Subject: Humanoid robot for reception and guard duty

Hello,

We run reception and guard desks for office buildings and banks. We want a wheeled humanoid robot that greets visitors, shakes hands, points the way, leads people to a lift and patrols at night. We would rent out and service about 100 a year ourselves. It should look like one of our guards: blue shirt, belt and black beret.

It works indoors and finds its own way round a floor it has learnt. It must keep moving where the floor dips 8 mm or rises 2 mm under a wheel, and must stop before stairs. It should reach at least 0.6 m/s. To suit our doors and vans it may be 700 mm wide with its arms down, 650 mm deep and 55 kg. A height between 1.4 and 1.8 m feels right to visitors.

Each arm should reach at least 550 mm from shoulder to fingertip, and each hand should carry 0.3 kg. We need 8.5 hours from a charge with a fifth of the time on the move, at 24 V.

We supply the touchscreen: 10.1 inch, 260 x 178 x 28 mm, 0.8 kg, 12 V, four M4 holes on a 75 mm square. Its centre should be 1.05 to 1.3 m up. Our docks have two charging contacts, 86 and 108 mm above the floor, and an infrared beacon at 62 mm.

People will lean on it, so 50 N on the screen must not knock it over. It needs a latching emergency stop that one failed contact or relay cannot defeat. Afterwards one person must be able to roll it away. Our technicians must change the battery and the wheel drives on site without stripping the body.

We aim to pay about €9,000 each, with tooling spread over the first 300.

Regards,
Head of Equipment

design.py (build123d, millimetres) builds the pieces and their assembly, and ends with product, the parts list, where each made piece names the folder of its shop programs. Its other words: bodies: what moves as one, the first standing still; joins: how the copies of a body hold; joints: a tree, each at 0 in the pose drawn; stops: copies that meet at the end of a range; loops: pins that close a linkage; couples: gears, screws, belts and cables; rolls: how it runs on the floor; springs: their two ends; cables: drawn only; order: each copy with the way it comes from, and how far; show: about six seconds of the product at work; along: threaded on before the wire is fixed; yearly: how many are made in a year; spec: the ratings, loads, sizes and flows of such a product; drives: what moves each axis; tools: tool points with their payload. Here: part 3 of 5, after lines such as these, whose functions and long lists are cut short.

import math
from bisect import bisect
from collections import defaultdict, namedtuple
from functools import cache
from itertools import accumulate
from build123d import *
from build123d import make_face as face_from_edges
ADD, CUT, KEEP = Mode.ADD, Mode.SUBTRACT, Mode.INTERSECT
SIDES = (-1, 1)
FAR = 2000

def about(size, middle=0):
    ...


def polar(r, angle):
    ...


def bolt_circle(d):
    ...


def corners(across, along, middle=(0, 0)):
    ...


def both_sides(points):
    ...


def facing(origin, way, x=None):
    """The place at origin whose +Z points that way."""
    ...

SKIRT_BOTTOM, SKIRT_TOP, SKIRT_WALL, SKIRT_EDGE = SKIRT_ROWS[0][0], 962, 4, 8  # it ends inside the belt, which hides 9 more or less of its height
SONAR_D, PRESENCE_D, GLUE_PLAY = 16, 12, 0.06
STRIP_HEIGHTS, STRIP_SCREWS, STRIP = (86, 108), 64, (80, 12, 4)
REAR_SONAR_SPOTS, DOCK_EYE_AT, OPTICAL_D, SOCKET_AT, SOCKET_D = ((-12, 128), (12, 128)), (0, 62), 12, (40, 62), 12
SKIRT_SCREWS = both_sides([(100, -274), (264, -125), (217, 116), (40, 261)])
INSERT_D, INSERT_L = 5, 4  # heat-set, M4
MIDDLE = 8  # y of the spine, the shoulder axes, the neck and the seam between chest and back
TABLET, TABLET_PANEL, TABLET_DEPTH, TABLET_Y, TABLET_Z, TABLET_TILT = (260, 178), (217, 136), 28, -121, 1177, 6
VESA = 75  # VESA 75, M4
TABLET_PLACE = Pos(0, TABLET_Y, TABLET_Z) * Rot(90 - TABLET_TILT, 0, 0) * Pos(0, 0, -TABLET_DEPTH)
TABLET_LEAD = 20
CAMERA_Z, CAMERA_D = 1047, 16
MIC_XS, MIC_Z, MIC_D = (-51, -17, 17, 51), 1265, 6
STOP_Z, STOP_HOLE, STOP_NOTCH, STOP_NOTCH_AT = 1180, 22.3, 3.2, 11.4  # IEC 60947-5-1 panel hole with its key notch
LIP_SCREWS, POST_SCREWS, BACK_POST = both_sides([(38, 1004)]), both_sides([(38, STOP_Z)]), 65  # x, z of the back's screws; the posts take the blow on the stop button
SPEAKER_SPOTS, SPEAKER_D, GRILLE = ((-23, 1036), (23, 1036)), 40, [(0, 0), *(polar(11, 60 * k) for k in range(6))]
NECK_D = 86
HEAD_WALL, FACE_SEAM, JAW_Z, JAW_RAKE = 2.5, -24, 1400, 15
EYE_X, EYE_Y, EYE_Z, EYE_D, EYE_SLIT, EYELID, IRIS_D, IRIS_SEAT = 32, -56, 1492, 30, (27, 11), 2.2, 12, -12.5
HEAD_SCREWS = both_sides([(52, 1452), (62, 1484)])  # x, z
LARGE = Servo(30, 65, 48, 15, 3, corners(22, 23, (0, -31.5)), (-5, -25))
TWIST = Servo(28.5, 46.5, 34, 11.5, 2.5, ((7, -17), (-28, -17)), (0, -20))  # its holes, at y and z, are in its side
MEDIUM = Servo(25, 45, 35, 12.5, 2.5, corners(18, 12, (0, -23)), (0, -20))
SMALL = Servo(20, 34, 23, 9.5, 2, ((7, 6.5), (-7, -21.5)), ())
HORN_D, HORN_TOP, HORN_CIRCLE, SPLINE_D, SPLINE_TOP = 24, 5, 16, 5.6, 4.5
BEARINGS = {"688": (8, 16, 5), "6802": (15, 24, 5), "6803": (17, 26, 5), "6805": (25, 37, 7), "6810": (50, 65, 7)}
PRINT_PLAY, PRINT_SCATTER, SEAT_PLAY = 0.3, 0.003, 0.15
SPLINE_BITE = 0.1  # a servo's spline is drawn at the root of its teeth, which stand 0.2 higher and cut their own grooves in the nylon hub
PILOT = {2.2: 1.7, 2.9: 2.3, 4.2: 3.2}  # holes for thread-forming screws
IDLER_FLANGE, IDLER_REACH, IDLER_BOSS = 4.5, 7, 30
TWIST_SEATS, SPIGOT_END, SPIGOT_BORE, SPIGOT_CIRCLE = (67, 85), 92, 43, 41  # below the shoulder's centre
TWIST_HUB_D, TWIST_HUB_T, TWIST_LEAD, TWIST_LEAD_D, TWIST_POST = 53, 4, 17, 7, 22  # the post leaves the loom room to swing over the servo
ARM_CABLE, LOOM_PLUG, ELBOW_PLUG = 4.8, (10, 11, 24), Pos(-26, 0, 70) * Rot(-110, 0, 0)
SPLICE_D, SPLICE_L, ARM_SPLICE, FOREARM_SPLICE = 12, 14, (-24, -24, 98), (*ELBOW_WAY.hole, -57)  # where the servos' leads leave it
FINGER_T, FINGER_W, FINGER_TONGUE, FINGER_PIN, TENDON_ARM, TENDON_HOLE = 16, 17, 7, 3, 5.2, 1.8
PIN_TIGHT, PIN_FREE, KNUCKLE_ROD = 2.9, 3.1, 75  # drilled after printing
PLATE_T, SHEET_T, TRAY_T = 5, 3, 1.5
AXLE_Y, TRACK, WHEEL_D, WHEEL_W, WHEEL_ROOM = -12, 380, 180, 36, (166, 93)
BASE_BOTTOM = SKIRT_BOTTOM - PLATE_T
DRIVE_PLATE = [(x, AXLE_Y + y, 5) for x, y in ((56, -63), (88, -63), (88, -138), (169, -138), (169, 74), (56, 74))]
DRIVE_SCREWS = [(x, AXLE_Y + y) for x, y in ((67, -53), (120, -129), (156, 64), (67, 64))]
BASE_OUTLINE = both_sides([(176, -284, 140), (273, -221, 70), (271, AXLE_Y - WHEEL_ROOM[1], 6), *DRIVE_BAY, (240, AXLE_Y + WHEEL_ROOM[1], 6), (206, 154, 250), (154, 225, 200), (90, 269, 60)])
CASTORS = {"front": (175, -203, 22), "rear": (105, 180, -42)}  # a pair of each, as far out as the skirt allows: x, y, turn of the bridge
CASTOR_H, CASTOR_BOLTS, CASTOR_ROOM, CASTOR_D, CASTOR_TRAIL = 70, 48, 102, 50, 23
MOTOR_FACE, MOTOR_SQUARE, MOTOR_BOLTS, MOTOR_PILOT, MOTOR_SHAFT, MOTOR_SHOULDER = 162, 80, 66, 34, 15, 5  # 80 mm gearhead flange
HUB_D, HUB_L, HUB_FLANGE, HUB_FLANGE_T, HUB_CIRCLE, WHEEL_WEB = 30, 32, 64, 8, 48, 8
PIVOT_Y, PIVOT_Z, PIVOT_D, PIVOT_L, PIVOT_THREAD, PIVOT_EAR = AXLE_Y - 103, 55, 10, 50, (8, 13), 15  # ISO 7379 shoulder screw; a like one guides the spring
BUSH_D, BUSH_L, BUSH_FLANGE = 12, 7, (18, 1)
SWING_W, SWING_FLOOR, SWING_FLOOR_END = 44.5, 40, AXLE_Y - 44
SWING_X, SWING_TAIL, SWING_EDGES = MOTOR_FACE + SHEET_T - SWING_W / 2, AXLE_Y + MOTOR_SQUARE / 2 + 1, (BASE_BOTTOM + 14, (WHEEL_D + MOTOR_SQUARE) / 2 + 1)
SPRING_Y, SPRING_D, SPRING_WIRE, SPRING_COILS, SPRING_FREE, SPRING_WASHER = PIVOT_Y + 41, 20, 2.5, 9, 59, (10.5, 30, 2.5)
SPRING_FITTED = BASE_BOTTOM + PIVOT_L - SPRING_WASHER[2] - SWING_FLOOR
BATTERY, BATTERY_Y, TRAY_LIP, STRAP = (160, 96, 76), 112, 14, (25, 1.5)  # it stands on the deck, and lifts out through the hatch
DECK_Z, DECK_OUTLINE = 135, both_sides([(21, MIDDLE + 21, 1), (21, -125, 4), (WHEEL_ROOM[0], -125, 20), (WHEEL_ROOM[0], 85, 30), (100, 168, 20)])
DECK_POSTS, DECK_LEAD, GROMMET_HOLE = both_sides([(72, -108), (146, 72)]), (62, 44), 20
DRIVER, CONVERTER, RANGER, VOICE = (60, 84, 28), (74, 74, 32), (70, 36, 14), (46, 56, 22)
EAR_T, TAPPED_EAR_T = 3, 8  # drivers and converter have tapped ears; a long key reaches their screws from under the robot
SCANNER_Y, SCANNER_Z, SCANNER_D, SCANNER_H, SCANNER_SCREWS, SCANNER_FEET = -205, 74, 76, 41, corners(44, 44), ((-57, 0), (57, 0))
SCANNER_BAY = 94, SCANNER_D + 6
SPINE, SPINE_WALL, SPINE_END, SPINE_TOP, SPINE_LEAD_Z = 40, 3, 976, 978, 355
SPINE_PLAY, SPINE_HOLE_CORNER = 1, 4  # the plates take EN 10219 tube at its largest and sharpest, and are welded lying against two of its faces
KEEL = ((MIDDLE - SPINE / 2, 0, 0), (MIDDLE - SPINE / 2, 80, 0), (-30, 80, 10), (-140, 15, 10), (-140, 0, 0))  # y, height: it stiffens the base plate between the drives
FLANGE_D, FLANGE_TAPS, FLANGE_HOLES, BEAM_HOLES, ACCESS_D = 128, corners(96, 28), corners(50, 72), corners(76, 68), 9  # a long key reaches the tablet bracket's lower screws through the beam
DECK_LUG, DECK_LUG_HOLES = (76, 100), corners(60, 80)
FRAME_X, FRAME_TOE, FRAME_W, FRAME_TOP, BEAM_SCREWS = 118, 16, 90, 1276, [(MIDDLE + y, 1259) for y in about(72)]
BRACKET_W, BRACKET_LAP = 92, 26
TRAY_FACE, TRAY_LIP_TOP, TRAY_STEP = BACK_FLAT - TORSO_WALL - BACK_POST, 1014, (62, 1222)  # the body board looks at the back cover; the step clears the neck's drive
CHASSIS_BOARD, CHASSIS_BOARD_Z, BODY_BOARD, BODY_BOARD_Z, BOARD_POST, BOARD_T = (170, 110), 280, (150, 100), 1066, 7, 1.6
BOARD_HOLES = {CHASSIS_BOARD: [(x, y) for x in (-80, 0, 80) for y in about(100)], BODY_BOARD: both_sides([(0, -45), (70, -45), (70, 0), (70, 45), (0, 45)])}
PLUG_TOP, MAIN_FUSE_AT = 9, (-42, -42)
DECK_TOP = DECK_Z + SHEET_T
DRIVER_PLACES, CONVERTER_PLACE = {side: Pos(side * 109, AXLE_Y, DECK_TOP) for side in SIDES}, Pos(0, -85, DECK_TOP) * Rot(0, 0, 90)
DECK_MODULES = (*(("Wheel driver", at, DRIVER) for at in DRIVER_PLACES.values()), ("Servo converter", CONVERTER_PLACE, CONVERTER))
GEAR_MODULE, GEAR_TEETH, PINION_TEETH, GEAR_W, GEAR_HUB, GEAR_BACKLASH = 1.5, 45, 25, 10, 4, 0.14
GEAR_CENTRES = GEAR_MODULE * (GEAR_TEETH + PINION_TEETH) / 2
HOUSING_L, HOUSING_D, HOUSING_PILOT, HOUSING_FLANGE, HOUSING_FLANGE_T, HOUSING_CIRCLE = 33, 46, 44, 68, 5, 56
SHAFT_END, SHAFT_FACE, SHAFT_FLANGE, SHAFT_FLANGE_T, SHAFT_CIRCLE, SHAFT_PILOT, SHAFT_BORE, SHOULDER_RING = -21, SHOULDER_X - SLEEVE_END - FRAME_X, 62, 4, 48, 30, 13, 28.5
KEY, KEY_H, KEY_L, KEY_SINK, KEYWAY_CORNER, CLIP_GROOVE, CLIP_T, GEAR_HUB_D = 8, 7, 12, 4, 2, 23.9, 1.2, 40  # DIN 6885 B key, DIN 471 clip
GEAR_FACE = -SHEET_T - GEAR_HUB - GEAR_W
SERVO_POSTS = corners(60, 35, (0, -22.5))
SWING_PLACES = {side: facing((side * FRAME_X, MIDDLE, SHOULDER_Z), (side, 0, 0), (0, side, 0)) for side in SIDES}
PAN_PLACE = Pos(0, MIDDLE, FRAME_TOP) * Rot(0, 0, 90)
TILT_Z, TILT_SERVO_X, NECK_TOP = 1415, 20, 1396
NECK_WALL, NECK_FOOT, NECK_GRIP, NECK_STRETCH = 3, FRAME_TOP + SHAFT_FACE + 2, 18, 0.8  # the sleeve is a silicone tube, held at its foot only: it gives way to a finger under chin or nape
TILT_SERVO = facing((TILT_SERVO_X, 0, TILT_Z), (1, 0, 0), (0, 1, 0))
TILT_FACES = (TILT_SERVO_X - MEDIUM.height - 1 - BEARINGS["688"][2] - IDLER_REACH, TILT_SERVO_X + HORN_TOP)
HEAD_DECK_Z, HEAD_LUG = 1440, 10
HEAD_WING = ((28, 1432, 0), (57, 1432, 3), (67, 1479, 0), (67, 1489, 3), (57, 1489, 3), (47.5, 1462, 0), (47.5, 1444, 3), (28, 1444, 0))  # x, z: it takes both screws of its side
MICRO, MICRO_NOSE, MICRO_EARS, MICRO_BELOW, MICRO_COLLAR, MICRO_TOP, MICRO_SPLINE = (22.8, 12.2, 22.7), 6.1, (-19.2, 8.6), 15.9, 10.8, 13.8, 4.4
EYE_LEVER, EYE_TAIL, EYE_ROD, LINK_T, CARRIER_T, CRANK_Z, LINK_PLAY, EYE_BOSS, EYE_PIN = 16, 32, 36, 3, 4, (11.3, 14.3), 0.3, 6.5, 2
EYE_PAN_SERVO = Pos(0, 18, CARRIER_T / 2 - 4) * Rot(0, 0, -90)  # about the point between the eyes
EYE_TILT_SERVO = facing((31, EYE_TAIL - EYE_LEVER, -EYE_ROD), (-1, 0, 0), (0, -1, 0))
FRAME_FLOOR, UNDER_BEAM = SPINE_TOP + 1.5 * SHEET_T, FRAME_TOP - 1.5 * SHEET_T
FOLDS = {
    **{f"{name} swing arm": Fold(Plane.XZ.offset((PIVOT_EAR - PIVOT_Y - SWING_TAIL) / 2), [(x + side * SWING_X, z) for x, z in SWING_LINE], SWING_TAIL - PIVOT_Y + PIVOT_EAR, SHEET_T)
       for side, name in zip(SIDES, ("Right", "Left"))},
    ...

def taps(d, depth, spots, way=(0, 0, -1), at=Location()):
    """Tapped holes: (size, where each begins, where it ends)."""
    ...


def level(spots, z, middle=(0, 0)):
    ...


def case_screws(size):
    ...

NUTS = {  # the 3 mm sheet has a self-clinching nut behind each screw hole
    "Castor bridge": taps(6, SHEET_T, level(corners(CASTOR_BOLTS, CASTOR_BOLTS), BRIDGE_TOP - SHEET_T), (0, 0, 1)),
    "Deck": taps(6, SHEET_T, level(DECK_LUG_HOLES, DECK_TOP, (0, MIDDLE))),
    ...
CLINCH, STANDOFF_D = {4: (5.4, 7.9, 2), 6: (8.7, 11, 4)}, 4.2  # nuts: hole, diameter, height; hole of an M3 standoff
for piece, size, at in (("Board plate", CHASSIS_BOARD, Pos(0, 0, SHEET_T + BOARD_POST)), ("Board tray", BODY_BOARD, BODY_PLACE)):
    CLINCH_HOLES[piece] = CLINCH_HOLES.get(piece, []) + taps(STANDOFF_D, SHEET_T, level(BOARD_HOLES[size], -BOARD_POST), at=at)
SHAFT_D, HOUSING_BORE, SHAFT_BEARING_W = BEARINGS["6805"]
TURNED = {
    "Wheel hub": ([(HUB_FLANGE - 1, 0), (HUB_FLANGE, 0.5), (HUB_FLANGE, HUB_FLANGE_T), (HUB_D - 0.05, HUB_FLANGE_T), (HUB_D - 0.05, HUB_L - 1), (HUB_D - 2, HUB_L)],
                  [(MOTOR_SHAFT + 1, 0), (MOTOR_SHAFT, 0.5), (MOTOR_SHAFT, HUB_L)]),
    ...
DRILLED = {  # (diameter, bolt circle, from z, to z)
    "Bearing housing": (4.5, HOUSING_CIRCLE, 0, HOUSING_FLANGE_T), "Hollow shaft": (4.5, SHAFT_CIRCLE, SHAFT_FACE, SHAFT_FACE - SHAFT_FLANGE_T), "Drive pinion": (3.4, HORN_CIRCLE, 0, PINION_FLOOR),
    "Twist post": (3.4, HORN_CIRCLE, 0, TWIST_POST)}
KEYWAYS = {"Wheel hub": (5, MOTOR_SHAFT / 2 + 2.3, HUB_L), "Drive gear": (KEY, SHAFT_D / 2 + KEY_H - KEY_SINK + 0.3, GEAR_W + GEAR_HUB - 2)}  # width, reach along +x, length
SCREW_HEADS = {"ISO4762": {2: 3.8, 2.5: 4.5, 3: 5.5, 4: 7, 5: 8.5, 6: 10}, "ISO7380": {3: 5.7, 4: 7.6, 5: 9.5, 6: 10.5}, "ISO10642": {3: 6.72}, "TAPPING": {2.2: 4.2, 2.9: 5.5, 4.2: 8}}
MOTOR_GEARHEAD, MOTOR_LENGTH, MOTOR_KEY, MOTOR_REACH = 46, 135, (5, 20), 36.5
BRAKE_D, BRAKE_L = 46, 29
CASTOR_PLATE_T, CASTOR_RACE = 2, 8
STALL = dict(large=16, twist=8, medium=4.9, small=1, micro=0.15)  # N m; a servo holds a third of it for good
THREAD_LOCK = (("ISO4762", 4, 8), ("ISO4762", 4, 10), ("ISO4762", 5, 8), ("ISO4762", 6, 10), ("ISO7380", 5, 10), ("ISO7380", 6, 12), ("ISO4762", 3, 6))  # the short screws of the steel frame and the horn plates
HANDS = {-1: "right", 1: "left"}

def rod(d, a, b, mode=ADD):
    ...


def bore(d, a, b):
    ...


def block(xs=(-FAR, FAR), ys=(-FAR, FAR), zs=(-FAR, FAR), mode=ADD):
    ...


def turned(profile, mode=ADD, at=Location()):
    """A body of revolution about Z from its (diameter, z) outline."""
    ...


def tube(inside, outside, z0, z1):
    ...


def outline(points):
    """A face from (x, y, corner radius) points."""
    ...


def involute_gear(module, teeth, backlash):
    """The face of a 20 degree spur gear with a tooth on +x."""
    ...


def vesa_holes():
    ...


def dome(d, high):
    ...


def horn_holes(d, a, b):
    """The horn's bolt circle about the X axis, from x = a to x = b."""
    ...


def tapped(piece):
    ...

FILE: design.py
def punch(d, spots, at=Location(), deep=8):
    """Plain holes along the Z of a place, through the sheet that lies there."""
    for spot in spots:
        bore(d, (at * Pos(Vector(spot) + Vector(0, 0, deep))).position, (at * Pos(Vector(spot) - Vector(0, 0, deep))).position)


def folded(piece):
    """A strip that is bent along its middle line, with an inside radius of one thickness."""
    plane, line, width, t = FOLDS[piece]
    points = [Vector(p) for p in line]
    ways = [(b - a).normalized() for a, b in zip(points, points[1:])]
    edges = {side: [] for side in SIDES}
    for p, a, b in zip(points, [ways[0], *ways], [*ways, ways[-1]]):
        mitre, turn = Vector(-a.Y - b.Y, a.X + b.X) / (1 + a.dot(b)), a.cross(b).Z
        for side in SIDES:
            q = p + mitre * (side * t / 2)
            edges[side].append((q.X, q.Y, 0 if abs(turn) < 1e-6 else t if turn * side > 0 else 2 * t))
    extrude(plane * outline(edges[1] + edges[-1][::-1]), width / 2, both=True)
    tapped(piece)


def castor_places():
    return {f"{HANDS[side]} {end}": Pos(side * x, y) * Rot(0, 0, side * turn) for end, (x, y, turn) in CASTORS.items() for side in SIDES}


def key_holes(at, size):
    """The way for a long key to the screws of a module on the deck."""
    punch(ACCESS_D, level(case_screws(size), BASE_BOTTOM - DECK_TOP), at)


@cache
def make_base_plate():
    with BuildPart() as plate:
        with BuildSketch(Plane.XY.offset(BASE_BOTTOM)):
            add(outline(BASE_OUTLINE))
            with Locations((0, SCANNER_Y)):
                RectangleRounded(*SCANNER_BAY, 6, mode=CUT)
        extrude(amount=PLATE_T)
        for at in castor_places().values():
            punch(CASTOR_ROOM, [(0, 0, SKIRT_BOTTOM)], at)
        punch(6.6, level(DECK_POSTS, SKIRT_BOTTOM))
        punch(5.5, level(SKIRT_SCREWS, SKIRT_BOTTOM))
        punch(10, [(0, MIDDLE, SKIRT_BOTTOM)])  # drains the spine
        key_holes(CONVERTER_PLACE, CONVERTER)
        tapped("Base plate")
    return plate.part


@cache
def make_keel():
    with BuildPart() as keel:
        extrude(outline(KEEL), PLATE_T)
    return keel.part


@cache
def make_drive_plate():
    """The left one; turned over, it is the right."""
    with BuildPart() as plate:
        extrude(Pos(0, 0, BASE_BOTTOM) * outline(DRIVE_PLATE), -PLATE_T)
        punch(5.5, level(DRIVE_SCREWS, BASE_BOTTOM))
        punch(PIVOT_THREAD[0] + 0.2, [(SWING_X, SPRING_Y, BASE_BOTTOM)])
        key_holes(DRIVER_PLACES[1], DRIVER)
    return plate.part


@cache
def make_left_swing_arm():
    """A channel round the pivot and under the spring, whose outer web runs on to carry the motor; its tail stops on drive plate and deck."""
    nose, (low, high) = PIVOT_Y - PIVOT_EAR, SWING_EDGES
    web = facing((MOTOR_FACE, AXLE_Y, WHEEL_D / 2), (1, 0, 0), (0, 1, 0))
    with BuildPart() as arm:
        folded("Left swing arm")
        side = [(nose, 0, 0), (SWING_FLOOR_END, 0, 0), (SWING_FLOOR_END, low, 0), (SWING_TAIL, low, 0), (SWING_TAIL, high, 0), (SWING_FLOOR_END, high, 10), (nose, PIVOT_Z + 10, 10)]
        extrude(Plane.YZ * outline(side), FAR, mode=KEEP)
        block((0, SWING_X), zs=(PIVOT_Z + PIVOT_EAR, FAR), mode=CUT)
        block((0, SWING_X), (SWING_FLOOR_END, FAR), mode=CUT)
        punch(MOTOR_PILOT + 0.3, [(0, 0, 0)], web)
        punch(6.6, level(corners(MOTOR_BOLTS, MOTOR_BOLTS), 0), web)
        with BuildSketch(Plane.XY.offset(SWING_FLOOR)):
            with Locations((SWING_X, SPRING_Y + 0.7)):
                SlotOverall(PIVOT_D + 3.5, PIVOT_D + 1, rotation=90)
        extrude(amount=-SHEET_T, mode=CUT)
    return arm.part


@cache
def make_right_swing_arm():
    with BuildPart() as arm:
        add(mirror(make_left_swing_arm(), Plane.YZ, mode=Mode.PRIVATE))
    return arm.part


@cache
def make_pivot_bracket():
    with BuildPart() as bracket:
        folded("Pivot bracket")
        bore(PIVOT_D + 0.1, (0, 0, PIVOT_Z), (FAR, 0, PIVOT_Z))
        bore(PIVOT_THREAD[0] + 0.2, (0, 0, PIVOT_Z), (-FAR, 0, PIVOT_Z))
    return bracket.part


@cache
def make_wheel_spring():
    with BuildPart() as spring:
        tube(SPRING_D - 2 * SPRING_WIRE, SPRING_D, 0, SPRING_FITTED)
    return spring.part


@cache
def make_castor_bridge():
    with BuildPart() as bridge:
        folded("Castor bridge")
    return bridge.part


@cache
def make_scanner_bracket():
    with BuildPart() as bracket:
        folded("Scanner bracket")
        punch(3.4, level(SCANNER_SCREWS, SCANNER_Z))
        punch(5.5, level(SCANNER_FEET, BASE_BOTTOM))
    return bracket.part


@cache
def make_battery_tray():
    with BuildPart() as tray:
        folded("Battery tray")
    return tray.part


@cache
def make_deck():
    with BuildPart() as deck:
        with BuildSketch(Plane.XY.offset(DECK_Z)):
            add(outline(DECK_OUTLINE))
            with Locations(*both_sides([(BATTERY[0] / 2 + 2, BATTERY_Y)])):
                SlotOverall(STRAP[0] + 5, 4, rotation=90, mode=CUT)
        extrude(amount=SHEET_T)
        punch(6.6, level(DECK_POSTS, DECK_Z))
        punch(GROMMET_HOLE, level(both_sides([DECK_LEAD]), DECK_Z))
        for _, at, size in DECK_MODULES:
            punch(4.5, level(case_screws(size), 0), at)
        tapped("Deck")
    return deck.part


@cache
def make_board_plate():
    with BuildPart() as plate:
        with BuildSketch():
            RectangleRounded(*(size + 4 for size in CHASSIS_BOARD), 5)
            with GridLocations(CHASSIS_BOARD[0] / 2 + 12, 0, 2, 1):
                RectangleRounded(46, CHASSIS_BOARD[1] - 30, 8, mode=CUT)
        extrude(amount=SHEET_T)
        tapped("Board plate")
    return plate.part


@cache
def make_spine():
    with BuildPart() as spine:
        with BuildSketch(Plane.XY.offset(SKIRT_BOTTOM)):
            RectangleRounded(SPINE, SPINE, 2 * SPINE_WALL)
            RectangleRounded(SPINE - 2 * SPINE_WALL, SPINE - 2 * SPINE_WALL, SPINE_WALL, mode=CUT)
        extrude(amount=SPINE_END - SKIRT_BOTTOM)
        bore(GROMMET_HOLE, (0, 0, SPINE_LEAD_Z), (0, SPINE, SPINE_LEAD_Z))
    return spine.part


def spine_hole():
    with Locations((SPINE_PLAY / 2, SPINE_PLAY / 2)):
        RectangleRounded(SPINE + SPINE_PLAY, SPINE + SPINE_PLAY, SPINE_HOLE_CORNER, mode=CUT)


@cache
def make_spine_flange():
    with BuildPart() as flange:
        with BuildSketch():
            Circle(FLANGE_D / 2)
            spine_hole()
        extrude(amount=PLATE_T)
        punch(9, level(FLANGE_HOLES, 0))  # room for the nuts of the torso sides
        tapped("Spine flange")
    return flange.part


@cache
def make_deck_lug():
    with BuildPart() as lug:
        with BuildSketch():
            RectangleRounded(*DECK_LUG, 8)
            spine_hole()
        extrude(amount=PLATE_T)
        punch(6.6, level(DECK_LUG_HOLES, 0))
    return lug.part


def drive_holes(at):
    punch(HOUSING_PILOT, [(0, 0, 0)], at)
    punch(4.5, level(SERVO_POSTS, 0, (0, -GEAR_CENTRES)), at)
    punch(6.6, [(0, -GEAR_CENTRES, 0)], at)  # the stud finds its place in the pinion before it is tightened


@cache
def make_torso_side():
    with BuildPart() as side:
        folded("Torso side")
        punch(5.5, level(FLANGE_TAPS[2:], SPINE_TOP, (0, MIDDLE)))
        drive_holes(SWING_PLACES[1])
        for y, z in BEAM_SCREWS:
            bore(4.5, (0, y, z), (FAR, y, z))
        bore(56, (0, MIDDLE, 1060), (FAR, MIDDLE, 1060))  # hand hole
    return side.part


@cache
def make_shoulder_beam():
    with BuildPart() as beam:
        folded("Shoulder beam")
        drive_holes(PAN_PLACE)
        punch(4.5, level(BEAM_HOLES, FRAME_TOP, (0, MIDDLE)))
        punch(ACCESS_D, level(FLANGE_HOLES[::2], FRAME_TOP, (0, MIDDLE)))
    return beam.part


@cache
def make_tablet_bracket():
    with BuildPart() as bracket:
        folded("Tablet bracket")
        punch(4.5, level(corners(VESA, VESA), 0), TABLET_PLACE)
        punch(TABLET_LEAD + 12, [(0, 0, 0)], TABLET_PLACE)  # wider than the chest's, which guides the leads
        punch(4.5, level(FLANGE_HOLES[::2], FRAME_FLOOR, (0, MIDDLE)), deep=2)
        punch(ACCESS_D, level(FLANGE_HOLES[::2], UNDER_BEAM, (0, MIDDLE)), deep=2)
        a, b = (Vector(0, *p) for p in FOLDS["Tablet bracket"].line[1:3])
        punch(30, [(0, 0, 0)], facing(a + (b - a) * (CAMERA_Z - a.Z) / (b.Z - a.Z), (b - a).cross(Vector(1, 0, 0))))
    return bracket.part


@cache
def make_board_tray():
    """Its web is as wide as the board only behind the board, and lets a key through to the tablet's screws."""
    low, high = BODY_BOARD_Z - BODY_BOARD[1] / 2 - 4, BODY_BOARD_Z + BODY_BOARD[1] / 2 + 20
    wing, web = FOLDS["Board tray"].width / 2, facing((0, TRAY_FACE, 0), (0, -1, 0), (1, 0, 0))
    with BuildPart() as tray:
        folded("Board tray")
        blank = both_sides([(BRACKET_W / 2, 0, 0), (BRACKET_W / 2, low, 5), (wing, low, 5), (wing, high, 5), (BRACKET_W / 2, high, 5), (BRACKET_W / 2, FAR, 0)])
        extrude(Plane.XZ * outline(blank), FAR, both=True, mode=KEEP)
        for side in SIDES:
            block((side * BRACKET_W / 2, side * FAR), (TRAY_STEP[0], FAR), mode=CUT)
        punch(48, level(both_sides([(36, BODY_BOARD_Z)]), 0), web)  # lightening
        punch(4.5, level(POST_SCREWS, 0), web)
        drop = math.tan(math.radians(TABLET_TILT))
        punch(ACCESS_D, [(x, z - (TRAY_FACE - y) * drop, 0) for x, y, z in (at.position for at in vesa_holes())], web)
        punch(4.5, level(FLANGE_HOLES[1::2], FRAME_FLOOR, (0, MIDDLE)), deep=2)
    return tray.part


@cache
def make_servo_plate():
    """Takes the large servo one way round, or the medium one the other way."""
    with BuildPart() as plate:
        extrude(outline(both_sides([(37, -47, 5), (37, 4, 5), (16, 35, 5)])), SHEET_T)
        punch(HORN_D + 2, [(0, 0, 0)])
        punch(4.5, level(SERVO_POSTS, 0))
        punch(3.4, level(LARGE.holes, 0))
        punch(2.9, level(MEDIUM.holes, 0), Rot(0, 0, 180))
    return plate.part


@cache
def make_twist_hub():
    """The loom is laid into one of its slots from the rim; the fork's dogs then close them."""
    with BuildPart() as hub:
        with BuildSketch():
            Circle(TWIST_HUB_D / 2)
            for side in SIDES:
                SlotCenterPoint((0, side * TWIST_HUB_D / 2), (0, side * TWIST_LEAD), TWIST_LEAD_D, mode=CUT)
        extrude(amount=TWIST_HUB_T)
        punch(3.4, level(bolt_circle(HORN_CIRCLE) + bolt_circle(SPIGOT_CIRCLE), 0))
    return hub.part

def from_bar(piece):
    """The turned shape of a piece, with its bolt holes and keyway."""
    outside, inside = TURNED[piece]
    turned(outside + (inside or [(0, outside[0][1]), (0, outside[-1][1])])[::-1])
    tapped(piece)
    if piece in DRILLED:
        d, circle, a, b = DRILLED[piece]
        for x, y in bolt_circle(circle):
            bore(d, (x, y, a), (x, y, b))
    if piece in KEYWAYS:
        width, reach, length = KEYWAYS[piece]
        block((0, reach), about(width), (0, length), CUT)


@cache
def make_wheel_hub():
    with BuildPart() as hub:
        from_bar("Wheel hub")
    return hub.part


@cache
def make_bearing_housing():
    with BuildPart() as housing:
        from_bar("Bearing housing")
    return housing.part


@cache
def make_bearing_spacer():
    with BuildPart() as spacer:
        from_bar("Bearing spacer")
    return spacer.part


@cache
def make_idler_hub():
    with BuildPart() as hub:
        from_bar("Idler hub")
    return hub.part


@cache
def make_pinion_stud():
    with BuildPart() as stud:
        from_bar("Pinion stud")
    return stud.part


@cache
def make_twist_post():
    with BuildPart() as post:
        from_bar("Twist post")
    return post.part


KEYWAY_L = GEAR_FACE + KEY_L + KEYWAY_CORNER - SHAFT_END  # it is open at the shaft's end; clip and spacer keep the key in
CLIP_Z = (GEAR_FACE - CLIP_T - 0.1, GEAR_FACE)


@cache
def make_hollow_shaft():
    with BuildPart() as shaft:
        from_bar("Hollow shaft")
        turned([(CLIP_GROOVE, CLIP_Z[0]), (SHAFT_D + 1, CLIP_Z[0]), (SHAFT_D + 1, CLIP_Z[1]), (CLIP_GROOVE, CLIP_Z[1])], CUT)
        with BuildSketch(Plane.YZ.offset(SHAFT_D / 2 - KEY_SINK)):
            with Locations((0, SHAFT_END)):
                RectangleRounded(KEY, 2 * KEYWAY_L, KEYWAY_CORNER)
        extrude(amount=KEY, mode=CUT)
    return shaft.part


def hobbed(piece, teeth):
    from_bar(piece)
    extrude(Pos(0, 0, -1) * involute_gear(GEAR_MODULE, teeth, GEAR_BACKLASH), 20, mode=KEEP)


@cache
def make_drive_gear():
    with BuildPart() as gear:
        hobbed("Drive gear", GEAR_TEETH)
    return gear.part


@cache
def make_drive_pinion():
    with BuildPart() as pinion:
        hobbed("Drive pinion", PINION_TEETH)
    return pinion.part


def circuit_board(size, pegs=()):
    with BuildPart() as board:
        with BuildSketch():
            RectangleRounded(*size, 3)
            with Locations(*BOARD_HOLES[size]):
                Circle(1.6, mode=CUT)
        extrude(amount=BOARD_T)
        punch(2.4, level(pegs, 0))
    return board.part


@cache
def make_chassis_board():
    return circuit_board(CHASSIS_BOARD, [MAIN_FUSE_AT])


@cache
def make_body_board():
    return circuit_board(BODY_BOARD)


@cache
def make_neck_post():
    """Stands on the pan shaft; its two walls hold the tilt servo and the idler bearing, and the sleeve is stretched over the drum at its foot."""
    foot, seat = FRAME_TOP + SHAFT_FACE, TILT_Z + MEDIUM.nose - MEDIUM.length - 0.3
    inner, (_, d, _) = TILT_SERVO_X - MEDIUM.height - 0.2, BEARINGS["688"]
    outer, drum, rim = TILT_FACES[0] + IDLER_FLANGE + 0.5, NECK_D - 2 * NECK_WALL + NECK_STRETCH, NECK_FOOT + NECK_GRIP
    with BuildPart() as post:
        turned([(0, foot), (NECK_D - 1, foot), (NECK_D - 1, NECK_FOOT), (drum, NECK_FOOT), (drum, rim - 2), (drum - 2, rim), (drum - 5, rim), (drum - 5, foot + 4), (0, foot + 4)])
        for x, y in bolt_circle(SHAFT_CIRCLE):
            rod(11, (x, y, foot), (x, y, foot + 15))
        block((outer, TILT_SERVO_X + 3), about(30), (foot, TILT_Z))
        rod(30, (outer, 0, TILT_Z), (inner, 0, TILT_Z))
        block((inner, TILT_SERVO_X), about(32), (seat, FAR), CUT)
        block((-13, 13), (-16, 12), (foot + 4, seat - 3), CUT)  # cable way, open to the front
        bore(18, (0, 0, foot), (0, 0, foot + 5))
        bore(SHAFT_PILOT + 0.1, (0, 0, foot), (0, 0, foot + 2))
        bore(HORN_D + 1, (0, 0, TILT_Z), (FAR, 0, TILT_Z))
        bore(d + SEAT_PLAY, (-FAR, 0, TILT_Z), (inner - 0.8, 0, TILT_Z))
        bore(d - 2.5, (-FAR, 0, TILT_Z), (0, 0, TILT_Z))
        punch(2.9, level(MEDIUM.holes, 2), TILT_SERVO, 2)
        for x, y in bolt_circle(SHAFT_CIRCLE):
            bore(PILOT[4.2], (x, y, foot), (x, y, foot + 13))
    return post.part


@cache
def make_neck_sleeve():
    with BuildPart() as sleeve:
        tube(NECK_D - 2 * NECK_WALL, NECK_D, NECK_FOOT, NECK_TOP)
    return sleeve.part


EYES = Pos(0, EYE_Y, EYE_Z)


def micro_window(deep):
    """The window and screw holes for a micro servo, whose ears lie on z = 0."""
    block((MICRO_NOSE + 0.25, MICRO_NOSE - MICRO[0] - 0.25), about(MICRO[1] + 0.5), (1, -deep), CUT)
    for x in MICRO_EARS:
        bore(PILOT[2.2], (x, 0, 1), (x, 0, -deep))


@cache
def make_head_frame():
    """Cheeks on the tilt axis, a deck with the wings for face and skull, and the posts of the eyes."""
    top = HEAD_DECK_Z + 4
    with BuildPart() as frame:
        extrude(Pos(0, 0, HEAD_DECK_Z) * outline(both_sides([(14, EYE_Y - 7, 4), (40, EYE_Y + 2, 8), (40, FACE_SEAM, 0), (57, FACE_SEAM, 0), (57, FACE_SEAM + HEAD_LUG, 0), (34, 16, 4)])), 4)
        for face, side in zip(TILT_FACES, SIDES):
            rod(26, (face, 0, TILT_Z), (face + side * 4, 0, TILT_Z))
            block((face, face + side * 4), about(26), (TILT_Z, top))
            block((side * HEAD_WING[0][0], side * (HEAD_WING[0][0] + 5)), (FACE_SEAM, 13), (HEAD_WING[0][1], top))  # rib from wing to cheek
            extrude(Plane.XZ.offset(-FACE_SEAM) * outline([(side * x, z, r) for x, z, r in HEAD_WING]), -HEAD_LUG)
        for x, z in HEAD_SCREWS:
            bore(3.2, (x, -FAR, z), (x, FAR, z))
        with Locations((0, 0, TILT_Z)):
            horn_holes(3.4, -40, 40)
        bore(12, (-14, -24, HEAD_DECK_Z), (-14, -24, top))  # eye servos' leads
        with Locations(EYES):
            for side in SIDES:
                block((side * 4.3, side * 8.3), about(9), (top - EYE_Z, 0))
                rod(9, (side * 4.3, 0, 0), (side * 8.3, 0, 0))
            block(about(16.6), about(9), (top - EYE_Z, -12))
            bore(PIN_TIGHT, (-9, 0, 0), (9, 0, 0))
        with Locations(EYES * EYE_TILT_SERVO):
            block((MICRO_EARS[0] - 3, MICRO_EARS[1] + 3), (top - 1 - EYE_Z + EYE_ROD, MICRO[1] / 2 + 3), (0, -EYE_BOSS - 1))
            micro_window(9)
    return frame.part


@cache
def make_eye_carrier():
    half, seat = CARRIER_T / 2, EYE_PAN_SERVO.position
    with BuildPart() as carrier:
        plan = both_sides([(4, -4, 0), (4, 8, 0), (12, 8, 3), (12, 20, 3), (EYE_X - 4, 20, 2), (EYE_X - 4, -4, 3.9), (EYE_X + 4, -4, 3.9), (EYE_X + 4, 27, 6), (10, 27, 0), (10, 42, 3)])
        extrude(Pos(0, 0, -half) * outline(plan), CARRIER_T)
        rod(8, (-4, 0, 0), (4, 0, 0))
        rod(7, (5, EYE_TAIL, 0), (13, EYE_TAIL, 0))
        block(about(20), (9, 42), (seat.Z, seat.Z - EYE_BOSS - 1))
        block(about(8), (0, 6.5), (0, seat.Z - 2))
        block(about(8), (3, 9), (0, seat.Z - EYE_BOSS - 1))
        block(about(MICRO[1] + 0.5), (6.5, 43), (seat.Z, 9), CUT)
        with Locations(EYE_PAN_SERVO):
            micro_window(9)
        bore(FINGER_PIN + 0.3, (-9, 0, 0), (9, 0, 0))
        bore(PILOT[2.2], (5, EYE_TAIL, 0), (14, EYE_TAIL, 0))
        punch(EYE_PIN + PRINT_PLAY, [(x, 0, 0) for x in about(2 * EYE_X)])
    return carrier.part


@cache
def make_eyeball():
    low, high = (z + EYE_PAN_SERVO.position.Z for z in CRANK_Z)
    with BuildPart() as eye:
        Sphere(EYE_D / 2, rotation=(0, 0, 90))
        block(ys=(7, FAR), mode=CUT)
        block(about(7), (0, EYE_LEVER), (low - 1, high))
        rod(7, (0, EYE_LEVER, high - EYE_BOSS), (0, EYE_LEVER, high))
        extrude(Pos(0, 0, -CARRIER_T / 2 - 0.3) * outline(both_sides([(5, -5, 4), (9, 8, 0)])), CARRIER_T + 0.6, mode=CUT)
        bore(EYE_PIN + 0.1, (0, 0, -EYE_D), (0, 0, EYE_D))
        bore(PILOT[2.2], (0, EYE_LEVER, 0), (0, EYE_LEVER, EYE_D))
        bore(IRIS_D + 0.1, (0, IRIS_SEAT, 0), (0, -EYE_D, 0))
    return eye.part


@cache
def make_eye_crank():
    low, high = CRANK_Z
    with BuildPart() as crank:
        with BuildSketch(Plane.XY.offset(low)):
            SlotCenterPoint((-EYE_LEVER / 2, 0), (0, 0), 7)
        extrude(amount=high - low)
        rod(9, (0, 0, low), (0, 0, MICRO_TOP + 2))
        rod(7, (-EYE_LEVER, 0, high - EYE_BOSS), (-EYE_LEVER, 0, high))
        bore(MICRO_SPLINE - SPLINE_BITE, (0, 0, 0), (0, 0, MICRO_TOP))
        bore(2.4, (0, 0, 0), (0, 0, 20))
        bore(PILOT[2.2], (-EYE_LEVER, 0, 0), (-EYE_LEVER, 0, 20))
    return crank.part


def flat_link(pins):
    with BuildPart() as link:
        with BuildSketch():
            for a, b in zip(pins, pins[1:]):
                SlotCenterPoint((Vector(a) + Vector(b)) / 2, a, 7)
            with Locations(*pins):
                Circle(1.2, mode=CUT)
        extrude(amount=LINK_T)
    return link.part


EYE_PINS = ((-EYE_X, EYE_LEVER), (0, EYE_PAN_SERVO.position.Y + EYE_LEVER), (EYE_X, EYE_LEVER))


@cache
def make_eye_link():
    return flat_link(EYE_PINS)


@cache
def make_eye_rod():
    return flat_link(((0, 0), (EYE_ROD, 0)))


@cache
def make_charging_strip():
    with BuildPart() as strip:
        block(about(STRIP[0]), about(STRIP[1]), (0, STRIP[2]))
        tapped("Charging strip")
    return strip.part


@cache
def make_screw(kind, d, length):
    head = SCREW_HEADS[kind][d]
    high = {"ISO4762": d, "ISO7380": 0.55 * d, "TAPPING": 0.83 * d}[kind]
    tip = (0.2 * d, 0.8 * d) if kind == "TAPPING" else (0.78 * d, 0.12 * d)
    crown = [(head, 0.9 * high), (0.92 * head, high)] if kind == "ISO4762" else [(head, 0.3 * high), (0.85 * head, 0.7 * high), (0.55 * head, high)]
    with BuildPart() as screw:
        turned([(0, -length), (tip[0], -length), (d, tip[1] - length), (d, 0), (head, 0), *crown, (0, high)])
        if kind == "TAPPING":
            block(about(0.5 * head), about(0.12 * head), (high / 2, FAR), CUT)
            block(about(0.12 * head), about(0.5 * head), (high / 2, FAR), CUT)
        else:
            with BuildSketch(Plane.XY.offset(high)):
                RegularPolygon(head * (0.26 if kind == "ISO4762" else 0.19), 6)
            extrude(amount=-0.55 * high, mode=CUT)
    return screw.part


@cache
def make_countersunk_screw(d, length):
    head = SCREW_HEADS["ISO10642"][d]
    with BuildPart() as screw:
        turned([(0, -length), (0.8 * d, -length), (d, 0.1 * d - length), (d, (d - head) / 2), (head, 0), (0, 0)])
        with BuildSketch():
            RegularPolygon(d / 3, 6, major_radius=False)
        extrude(amount=-0.4 * d, mode=CUT)
    return screw.part


@cache
def make_shoulder_screw():
    d, length = PIVOT_THREAD
    with BuildPart() as screw:
        turned([(0, -length), (d - 1.5, -length), (d, 0.75 - length), (d, -2.8), (6.25, -2.8), (6.25, 0), (PIVOT_D - 0.6, 0), (PIVOT_D, 0.3), (PIVOT_D, PIVOT_L),
                (16, PIVOT_L), (16, PIVOT_L + 6.4), (14.8, PIVOT_L + 7), (0, PIVOT_L + 7)])
        with BuildSketch(Plane.XY.offset(PIVOT_L + 7)):
            RegularPolygon(2.5, 6, major_radius=False)
        extrude(amount=-4.2, mode=CUT)
    return screw.part


@cache
def make_nut(d, flats, high):
    with BuildPart() as nut:
        with BuildSketch():
            RegularPolygon(flats / 2, 6, major_radius=False)
        extrude(amount=high)
        turned([(d, 0), (flats, 0), (1.2 * flats, 0.8), (1.2 * flats, high - 0.8), (flats, high), (d, high)], KEEP)
    return nut.part


@cache
def make_pivot_bush():
    (flange, t), inside = BUSH_FLANGE, PIVOT_D + 0.06
    with BuildPart() as bush:
        turned([(inside, t - BUSH_L), (BUSH_D - 0.9, t - BUSH_L), (BUSH_D, t + 0.8 - BUSH_L), (BUSH_D, 0), (flange, 0), (flange, t), (inside + 0.6, t), (inside, t - 0.3)])
    return bush.part


@cache
def make_battery_strap():
    (width, t), high = STRAP, BATTERY[2] + TRAY_T + SHEET_T
    with BuildPart() as strap:
        with BuildSketch(Plane.XZ):
            with Locations((0, high / 2)):
                RectangleRounded(BATTERY[0] + 2 * t, high + 2 * t, t)
                Rectangle(BATTERY[0], high, mode=CUT)
        extrude(amount=width / 2, both=True)
    return strap.part


@cache
def make_ring(inside, outside, high):
    with BuildPart() as ring:
        tube(inside, outside, 0, high)
    return ring.part


def make_bearing_ring(size, outer):
    d, big, w = BEARINGS[size]
    race = d + 0.32 * (big - d)
    return make_ring(race + 0.1, big, w) if outer else make_ring(d, race, w)


@cache
def make_dowel_pin(d, length):
    with BuildPart() as pin:
        rod(d, (0, 0, 0), (0, 0, length))
        chamfer(pin.edges().filter_by(GeomType.CIRCLE), d / 10)
    return pin.part


@cache
def make_loom_splice():
    with BuildPart() as splice:
        Cylinder(SPLICE_D / 2, SPLICE_L)
        chamfer(splice.edges().filter_by(GeomType.CIRCLE), 1)
    return splice.part


@cache
def make_loom_plug():
    """Plug and socket, latched together."""
    width, high, length = LOOM_PLUG
    with BuildPart() as plug:
        block(about(width), (-high / 2, high / 2 - 3), about(length))
        block(about(3.5), (0, high / 2), about(length / 2))
    return plug.part


@cache
def make_shaft_key():
    with BuildPart() as key:
        block((0, KEY_H), about(KEY), (0, KEY_L))
    return key.part


@cache
def make_key(width, length):
    with BuildPart() as key:
        with BuildSketch(Plane.YZ):
            SlotOverall(length, width, rotation=90)
        extrude(amount=width)
    return key.part


@cache
def make_circlip():
    with BuildPart() as clip:
        tube(CLIP_GROOVE, CLIP_GROOVE + 8, 0, CLIP_T)
        block((0, -FAR), about(3), mode=CUT)
        punch(2, [(-CLIP_GROOVE / 2 - 1.6, y, 0) for y in about(8)])
    return clip.part


@cache
def make_standoff(d, length):
    with BuildPart() as post:
        with BuildSketch():
            RegularPolygon({4: 7, 6: 10}[d] / 2, 6, major_radius=False)
        extrude(amount=length)
        for hole in standoff_threads(d, length):
            bore(*hole)
    return post.part


def standoff_threads(d, length):
    return taps(d, 2.2 * d, [(0, 0, length)]) + taps(d, 2.2 * d, [(0, 0, 0)], (0, 0, 1))


def servo_threads(servo):
    if servo is TWIST:
        return taps(servo.screw, 7, [(servo.width / 2, y, z) for y, z in servo.holes], (-1, 0, 0))
    return taps(servo.screw, 6, level(servo.holes, -servo.height), (0, 0, 1)) if servo is SMALL else taps(servo.screw, 7, level(servo.holes, 0))


def output_threads(servo):
    return taps(2, 6, [(0, 0, SPLINE_TOP)]) if servo is SMALL else taps(3, HORN_TOP - 0.5, level(bolt_circle(HORN_CIRCLE), HORN_TOP))


@cache
def make_servo_case(size):
    servo = SERVOS[size]
    with BuildPart() as case:
        with BuildSketch():
            with Locations((0, servo.nose - servo.length / 2)):
                RectangleRounded(servo.width, servo.length, 2.5)
        extrude(amount=-servo.height)
        bore((SPLINE_D if servo is SMALL else 8) + 0.1, (0, 0, 0), (0, 0, -8.1))
        bore(12, (0, 0, -8.1), (0, 0, -5.9))
        for d, a, b in servo_threads(servo):
            bore(d, a, b)
        for side in SIDES:  # keyed sockets
            for y in servo.sockets:
                block((side * (servo.width / 2 - 4), side * FAR), about(6, y), about(11, -servo.height / 2), CUT)
            if servo is SMALL:
                end = servo.nose if side > 0 else servo.nose - servo.length
                block(about(14), (end - side * 3, end + side), about(5, -servo.height / 2), CUT)
    return case.part


@cache
def make_servo_output(size):
    servo = SERVOS[size]
    with BuildPart() as output:
        rod(11.8, (0, 0, -8), (0, 0, -6))
        if servo is SMALL:
            rod(SPLINE_D, (0, 0, -6), (0, 0, SPLINE_TOP))
        else:
            turned([(0, -6), (8, -6), (8, 0.5), (HORN_D, 0.5), (HORN_D, HORN_TOP - 0.4), (HORN_D - 0.8, HORN_TOP), (7, HORN_TOP), (7, HORN_TOP - 1), (0, HORN_TOP - 1)])
        for d, a, b in output_threads(servo):
            bore(d, a, b)
    return output.part


SERVOS = {"large": LARGE, "twist": TWIST, "medium": MEDIUM, "small": SMALL}


@cache
def make_micro_servo_case():
    with BuildPart() as case:
        block((MICRO_NOSE, MICRO_NOSE - MICRO[0]), about(MICRO[1]), (-MICRO_BELOW, MICRO[2] - MICRO_BELOW))
        block((MICRO_EARS[0] - 2.25, MICRO_EARS[1] + 2.25), about(MICRO[1]), (0, 2.5))
        rod(11.6, (0, 0, 0), (0, 0, MICRO_COLLAR))
        bore(MICRO_SPLINE + 0.1, (0, 0, 4), (0, 0, MICRO_COLLAR))
        bore(8.2, (0, 0, 3.9), (0, 0, 6.1))
        punch(2.3, [(x, 0, 0) for x in MICRO_EARS], deep=2.6)
    return case.part


@cache
def make_micro_servo_output():
    with BuildPart() as output:
        turned([(0, 4), (8, 4), (8, 6), (MICRO_SPLINE, 6), (MICRO_SPLINE, MICRO_TOP), (2, MICRO_TOP), (2, MICRO_TOP - 6), (0, MICRO_TOP - 6)])
    return output.part


MOTOR_THREADS = taps(6, 14, level(corners(MOTOR_BOLTS, MOTOR_BOLTS), 0))
MOTOR_SHAFT_THREAD = taps(5, 14, [(0, 0, MOTOR_REACH + SHEET_T)])
MOTOR_KEY_PLACE = Pos(MOTOR_SHAFT / 2 - 3, 0, SHEET_T + MOTOR_SHOULDER + HUB_L / 2)


@cache
def make_wheel_motor():
    with BuildPart() as motor:
        with BuildSketch():
            RectangleRounded(MOTOR_SQUARE, MOTOR_SQUARE, 7)
        extrude(amount=-MOTOR_GEARHEAD - 12)
        turned([(0, -MOTOR_LENGTH), (BRAKE_D, -MOTOR_LENGTH), (BRAKE_D, BRAKE_L - MOTOR_LENGTH), (72, BRAKE_L - MOTOR_LENGTH), (78, BRAKE_L + 3 - MOTOR_LENGTH), (78, -1),
                (MOTOR_PILOT, -1), (MOTOR_PILOT, SHEET_T), (0, SHEET_T)])
        bore(20.1, (0, 0, -20), (0, 0, SHEET_T))
        bore(30.2, (0, 0, -24.1), (0, 0, -19.9))
        for d, a, b in MOTOR_THREADS:
            bore(d, a, b)
    return motor.part


@cache
def make_wheel_motor_shaft():
    shoulder, end = SHEET_T + MOTOR_SHOULDER, SHEET_T + MOTOR_REACH
    with BuildPart() as shaft:
        turned([(0, -24), (30, -24), (30, -20), (20, -20), (20, shoulder), (MOTOR_SHAFT - 0.03, shoulder), (MOTOR_SHAFT - 0.03, end - 0.6), (MOTOR_SHAFT - 1.2, end), (0, end)])
        bore(*MOTOR_SHAFT_THREAD[0])
        add(MOTOR_KEY_PLACE * make_key(*MOTOR_KEY), mode=CUT)
    return shaft.part


WHEEL_FACE = TRACK / 2 - WHEEL_W / 2 - MOTOR_FACE - SHEET_T - MOTOR_SHOULDER  # the tyre's inner side, from the hub's


@cache
def make_wheel_centre():
    rim = WHEEL_D - 36
    with BuildPart() as centre:
        turned([(HUB_D, HUB_FLANGE_T), (rim - 10, HUB_FLANGE_T), (rim - 10, WHEEL_FACE + 2), (rim, WHEEL_FACE + 2), (rim, WHEEL_FACE + WHEEL_W - 2), (rim - 10, WHEEL_FACE + WHEEL_W - 2),
                (rim - 10, HUB_FLANGE_T + WHEEL_WEB), (HUB_D, HUB_FLANGE_T + WHEEL_WEB)])
        punch(5.5, level(bolt_circle(HUB_CIRCLE), HUB_FLANGE_T + 4))
        punch(28, [(*polar(49, 60 * k), HUB_FLANGE_T + 4) for k in range(6)])
    return centre.part


@cache
def make_tyre():
    with BuildPart() as tyre:
        tube(WHEEL_D - 36, WHEEL_D, WHEEL_FACE, WHEEL_FACE + WHEEL_W)
        fillet(tyre.edges().filter_by(GeomType.CIRCLE).group_by(SortBy.RADIUS)[-1], 9)
    return tyre.part


CASTOR_AXLE = (-CASTOR_TRAIL, 0, CASTOR_D / 2 - CASTOR_H)
CASTOR_CROWN = -CASTOR_PLATE_T - CASTOR_RACE


@cache
def make_castor_plate():
    with BuildPart() as plate:
        with BuildSketch():
            RectangleRounded(60, 60, 5)
        extrude(amount=-CASTOR_PLATE_T)
        turned([(0, -1), (29, -1), (29, -2), (37, -5.6), (8, -5.6), (8, CASTOR_CROWN - 2.2), (11.6, CASTOR_CROWN - 2.2), (7, CASTOR_CROWN - 4), (0, CASTOR_CROWN - 4)])
        punch(6.2, level(corners(CASTOR_BOLTS, CASTOR_BOLTS), 0))
    return plate.part


@cache
def make_castor_fork():
    x, _, z = CASTOR_AXLE
    with BuildPart() as fork:
        with BuildSketch(Plane.XZ):
            with Locations((x, z)):
                Circle(8)
            with Locations((0, CASTOR_CROWN - 4)):
                Rectangle(40, 8)
            make_hull()
        extrude(amount=14.5, both=True)
        block(ys=about(25), zs=(CASTOR_CROWN - 2, -FAR), mode=CUT)
        turned([(0, CASTOR_CROWN), (40, CASTOR_CROWN), (37, -5.7), (0, -5.7)])
        bore(8.2, (0, 0, 0), (0, 0, CASTOR_CROWN - 3))
        rod(6, (x, -18, z), (x, 18, z))
    return fork.part


@cache
def make_castor_wheel():
    x, _, z = CASTOR_AXLE
    with BuildPart() as wheel:
        rod(CASTOR_D, (x, -10, z), (x, 10, z))
        fillet(wheel.edges().filter_by(GeomType.CIRCLE), 3)
        rod(15, (x, -12.3, z), (x, 12.3, z))
        bore(6.2, (x, -20, z), (x, 20, z))
    return wheel.part


@cache
def make_brick(length, width, high, radius):
    with BuildPart() as brick:
        Box(length, width, high, align=(Align.CENTER, Align.CENTER, Align.MIN))
        fillet(brick.edges().filter_by(Axis.Z), radius)
    return brick.part


def ear_threads(size):
    return taps(4, TAPPED_EAR_T, level(case_screws(size), 0), (0, 0, 1))


@cache
def make_module(width, length, high, fins=True):
    """A closed module with two ears and a socket at each end; a finned case is of metal, and its ears are tapped."""
    with BuildPart() as case:
        block(about(width), about(length), (0, high))
        block(about(20), about(length + 22), (0, TAPPED_EAR_T if fins else EAR_T))
        for k in range(-3, 4) if fins else ():
            block(about(4, 8 * k), zs=(high - 6, FAR), mode=CUT)
        for side in SIDES:
            block(about(width - 12), (side * (length / 2 - 4), side * length), (10, 18), CUT)
        punch(4 if fins else 4.5, level(case_screws((width, length)), 0))
    return case.part


SCANNER_THREADS = taps(3, 7, level(SCANNER_SCREWS, 0), (0, 0, 1))


@cache
def make_laser_scanner():
    with BuildPart() as scanner:
        turned([(0, 0), (SCANNER_D, 0), (SCANNER_D, 17), (SCANNER_D - 8, 17), (SCANNER_D - 8, 19), (SCANNER_D - 3, 19), (SCANNER_D - 5, SCANNER_H - 3), (SCANNER_D - 12, SCANNER_H), (0, SCANNER_H)])
        for d, a, b in SCANNER_THREADS:
            bore(d, a, b)
    return scanner.part


@cache
def make_sonar():
    with BuildPart() as sonar:
        turned([(0, -18), (SONAR_D - GLUE_PLAY, -18), (SONAR_D - GLUE_PLAY, 0.3), (20, 0.3), (20, 1.5), (18, 2.4), (14, 2.4), (13, 0.5), (7, 0.5), (6, 1.5), (0, 1.5)])
    return sonar.part


@cache
def make_presence_sensor():
    with BuildPart() as sensor:
        dome(18, 6)
        rod(PRESENCE_D - GLUE_PLAY, (0, 0, -16), (0, 0, 1))
    return sensor.part


@cache
def make_optical_sensor():
    with BuildPart() as sensor:
        turned([(0, -16), (OPTICAL_D - GLUE_PLAY, -16), (OPTICAL_D - GLUE_PLAY, 0), (16, 0), (15, 2), (9, 2), (9, 1), (0, 1)])
    return sensor.part


@cache
def make_charging_socket():
    """Takes a 5.5 x 2.5 barrel plug."""
    with BuildPart() as socket:
        turned([(0, -14), (SOCKET_D, -14), (SOCKET_D, 0), (13.8, 0), (13.8, 1.5), (12.8, 2), (6.3, 2), (6.3, -8), (2.45, -8), (2.45, 1), (0, 1)])
        for y in about(8):
            block(about(2.2), about(0.4, y), (-14, -18.5))
    return socket.part


@cache
def make_chest_camera():
    with BuildPart() as camera:
        turned([(0, -22), (CAMERA_D - GLUE_PLAY, -22), (CAMERA_D - GLUE_PLAY, 0.1), (22, 0.1), (22, 2), (19, 4), (10, 4), (6, 2), (0, 2.5)])
    return camera.part


@cache
def make_microphone():
    with BuildPart() as microphone:
        turned([(0, -3.4), (MIC_D - GLUE_PLAY, -3.4), (MIC_D - GLUE_PLAY, 0), (MIC_D + 2, 0), (MIC_D + 1, 0.8), (MIC_D - 1.5, 0.8), (MIC_D - 1.5, -0.7), (0, -0.7)])
    return microphone.part


@cache
def make_speaker():
    with BuildPart() as speaker:
        turned([(0, 2), (SPEAKER_D - 6, 0), (SPEAKER_D, 0), (SPEAKER_D, 2), (22, 3.5), (22, 5.5), (0, 5.5)])
    return speaker.part


@cache
def make_iris():
    with BuildPart() as iris:
        Sphere(EYE_D / 2, rotation=(0, 0, 90))
        rod(IRIS_D, (0, IRIS_SEAT, 0), (0, -EYE_D, 0), KEEP)
    return iris.part


@cache
def make_grommet(hole, panel, inside, flange, lip):
    with BuildPart() as grommet:
        turned([(inside, -lip), (flange, -lip), (flange, 0), (hole, 0), (hole, panel), (flange, panel), (flange, panel + lip), (inside, panel + lip)])
    return grommet.part


@cache
def make_insert():
    with BuildPart() as insert:
        tube(4, INSERT_D, -INSERT_L, 0)
    return insert.part


@cache
def make_clinch_nut(d):
    shank, outside, height = CLINCH[d]
    with BuildPart() as nut:
        turned([(d, -0.9), (shank, -0.9), (shank, 0), (outside, 0), (outside, height), (d, height)])
    return nut.part


@cache
def make_rocker_switch():
    with BuildPart() as switch:
        turned([(0, -14), (20, -14), (20, 0), (23, 0), (22, 2), (16.6, 2), (16, 4), (0, 3)])
        for x in about(7):
            block(about(0.8, x), about(4.8), (-14, -22))
        for side in SIDES:  # sprung barbs
            block((side * 7.6, side * 9), about(8), (-1, -14), CUT)
            extrude(Plane.XZ * outline([(side * x, z, 0) for x, z in ((9.2, -10), (9.8, -10), (10.6, -SKIRT_WALL - 0.4), (9.2, -SKIRT_WALL - 0.4))]), 2, both=True)
    return switch.part


TABLET_THREADS = taps(4, 9, level(corners(VESA, VESA), 0), (0, 0, 1))


@cache
def make_tablet_housing():
    with BuildPart() as housing:
        with BuildSketch():
            RectangleRounded(130, 110, 12)
        with BuildSketch(Plane.XY.offset(TABLET_DEPTH - 14)):
            RectangleRounded(TABLET[0] - 30, TABLET[1] - 30, 12)
        loft()
        with BuildSketch(Plane.XY.offset(TABLET_DEPTH)):
            RectangleRounded(*TABLET, 6)
        extrude(amount=-14)
        with BuildSketch(Plane.XY.offset(TABLET_DEPTH)):
            RectangleRounded(TABLET[0] - 5, TABLET[1] - 5, 3.5)
        extrude(amount=-2, mode=CUT)
        block(about(16), about(14), (0, 6), CUT)  # sockets
        for d, a, b in TABLET_THREADS:
            bore(d, a, b)
    return housing.part


@cache
def make_tablet_glass():
    with BuildPart() as glass:
        with BuildSketch(Plane.XY.offset(TABLET_DEPTH)):
            RectangleRounded(TABLET[0] - 5, TABLET[1] - 5, 3.5)
            Rectangle(*(size + 2.2 for size in TABLET_PANEL), mode=CUT)
            with Locations((0, (TABLET[1] + TABLET_PANEL[1]) / 4)):
                Circle(2, mode=CUT)  # its own camera
            with Locations((-(TABLET[0] + TABLET_PANEL[0]) / 4, 4 - TABLET_PANEL[1] / 2)):
                Circle(0.8, mode=CUT)  # and microphone
        extrude(amount=-2)
    return glass.part


@cache
def make_tablet_display():
    with BuildPart() as display:
        block(about(TABLET_PANEL[0]), about(TABLET_PANEL[1]), (TABLET_DEPTH - 2, TABLET_DEPTH))
    return display.part


@cache
def make_stop_body():
    with BuildPart() as body:
        turned([(0, -20), (20, -20), (20, -13), (22, -13), (22, 0), (29.5, 0), (29.5, 11), (14.2, 11), (14.2, 6), (17.2, 6), (17.2, -1.1), (0, -1.1)])
        rod(STOP_NOTCH - 0.1, (STOP_NOTCH_AT, 0, -2), (STOP_NOTCH_AT, 0, 1))
    return body.part


@cache
def make_stop_head():
    with BuildPart() as head:
        turned([(0, 3.9), (17, 3.9), (17, 6), (14, 6), (14, 20), (28, 20), (40, 28), (40, 34), (32, 38), (0, 39)])
    return head.part


@cache
def make_stop_contacts():
    with BuildPart() as contacts:
        block(about(38), about(28), (-14, -47))
        bore(20, (0, 0, -20), (0, 0, 0))
    return contacts.part


PLACES, BODIES, FASTENERS = defaultdict(list), defaultdict(list), {}
JOINS, JOINTS, COUPLES, LOOPS, DRIVES, CABLES, TOOLS, SPRINGS, STOPS, WHEELS = ([] for _ in range(10))
UP, DOWN, FRONT, BACK = Vector(0, 0, 1), Vector(0, 0, -1), Vector(0, -1, 0), Vector(0, 1, 0)
HOME, FLIP = Location(), Rot(180, 0, 0)


def spot(at, *xyz):
    return (at * Pos(*xyz)).position if xyz else at.position


def way(at, *xyz):
    return spot(at, *(xyz or (0, 0, 1))) - at.position


class Bench:
    """Places the copies, and keeps the order in which they go together."""

    def __init__(self, body):
        self.body, self.steps = body, []

    def step(self, names, move, **more):
        moves = {} if move is None else {"path": move} if isinstance(move, list) else {"from": move.normalized(), "travel": round(move.length, 1)}
        self.steps.append({"put": names, **moves, **more})

    def unit(self, parts, move=None, **more):
        """Puts (piece, place, body) parts in one step; move leads from their place to the outside."""
        names = []
        for piece, at, body in parts:
            PLACES[piece].append(at)
            names.append(f"{piece}-{len(PLACES[piece])}")
            BODIES[body or self.body].append(names[-1])
        self.step(names, move, **more)
        return names

    def put(self, piece, at=HOME, move=None, body=None, join=None, **more):
        name, = self.unit([(piece, at, body)], move, **more)
        if join:
            JOINS.append([name, *join])
        return name

    def screws(self, kind, d, length, at, spots, body=None, reach=None):
        """Screws whose heads bear at these points of a place, and look along its +Z."""
        piece = f"{dict(ISO4762='Cap', ISO7380='Button', ISO10642='Countersunk', TAPPING='Tapping')[kind]} screw {'M' * (kind != 'TAPPING')}{d}x{length}" + ", thread lock" * ((kind, d, length) in THREAD_LOCK)
        FASTENERS[piece] = kind, d, length
        return self.unit([(piece, at * Pos(s), body) for s in spots], reach if isinstance(reach, list) else way(at) * (reach or length + 2))

    def bearing(self, size, at, inner, outer, move):
        return self.unit([(f"Bearing {size} inner ring", at, inner), (f"Bearing {size} outer ring", at, outer)], move)

    def servo(self, size, at, case, output, move=None, turn=HOME):
        return self.unit([(f"{size.capitalize()} servo", at, case), (f"{size.capitalize()} servo output", at * turn, output)], move)

    def take(self, name, bench, move):
        self.steps.append({"group": name, "steps": bench.steps})
        self.step(["@" + name], move)


def hinge(name, on, moves, at, axis, limits=None, pose=0, **more):
    JOINTS.append({"name": name, "type": "hinge", "on": on, "moves": moves, "at": at, "axis": axis, **({"range": [v - pose for v in limits]} if limits else {}), **more})


def drive(joint, servo, size, speed, gain=1):
    DRIVES.append({"joint": joint, "by": servo, "rated": round(STALL[size] * gain / 3, 2), "peak": round(STALL[size] * gain, 2), "speed": speed})


def along(body, at, *points):
    return [(body, spot(at, *p)) for p in points]


def cable(d, points, finish="black rubber"):
    """A cable along a line of (body, point), bent round at each corner."""
    legs = [b[1] - a[1] for a, b in zip(points, points[1:])]
    wanted = [0, *(3.4 * d * math.tan(math.radians(a.get_angle(b)) / 2) for a, b in zip(legs, legs[1:])), 0]
    through = [[*points[0], legs[0].normalized()]]
    for k, (body, p) in enumerate(points[1:-1], 1):
        room = min(legs[n].length * wanted[k] / (wanted[n] + wanted[n + 1] + 0.3) for n in (k - 1, k))
        a, b, reach = legs[k - 1].normalized(), legs[k].normalized(), min(max(wanted[k], d), room)
        through += [[body, p - a * reach, a], [body, p + b * reach, b]] if reach > 0.3 else [[body, p, (a + b).normalized()]]
    CABLES.append({"d": d, "finish": finish, "through": [*through, [*points[-1], legs[-1].normalized()]]})


def meshed(toward, turned_by, teeth, pinion_teeth):
    """The angle at which a pinion meshes with a gear that is turned so far; toward is the pinion's bearing from the gear."""
    return toward + 180 + 180 / pinion_teeth - (turned_by - toward) * teeth / pinion_teeth


def with_nuts(piece, at=HOME):
    """A sheet piece on a bench of its own, with its nuts pressed in."""
    bench = Bench("base")
    sheet = bench.put(piece, at)
    for d, a, b in NUTS[piece]:
        seat = at * facing(b, b - a)
        bench.put(f"Clinch nut M{d}", seat, way(seat) * 8, join=(sheet, "press"))
    return bench, sheet


def fit_sheet(line, piece, move, at=HOME):
    bench, sheet = with_nuts(piece, at)
    line.take(sheet.lower(), bench, move)
    return sheet
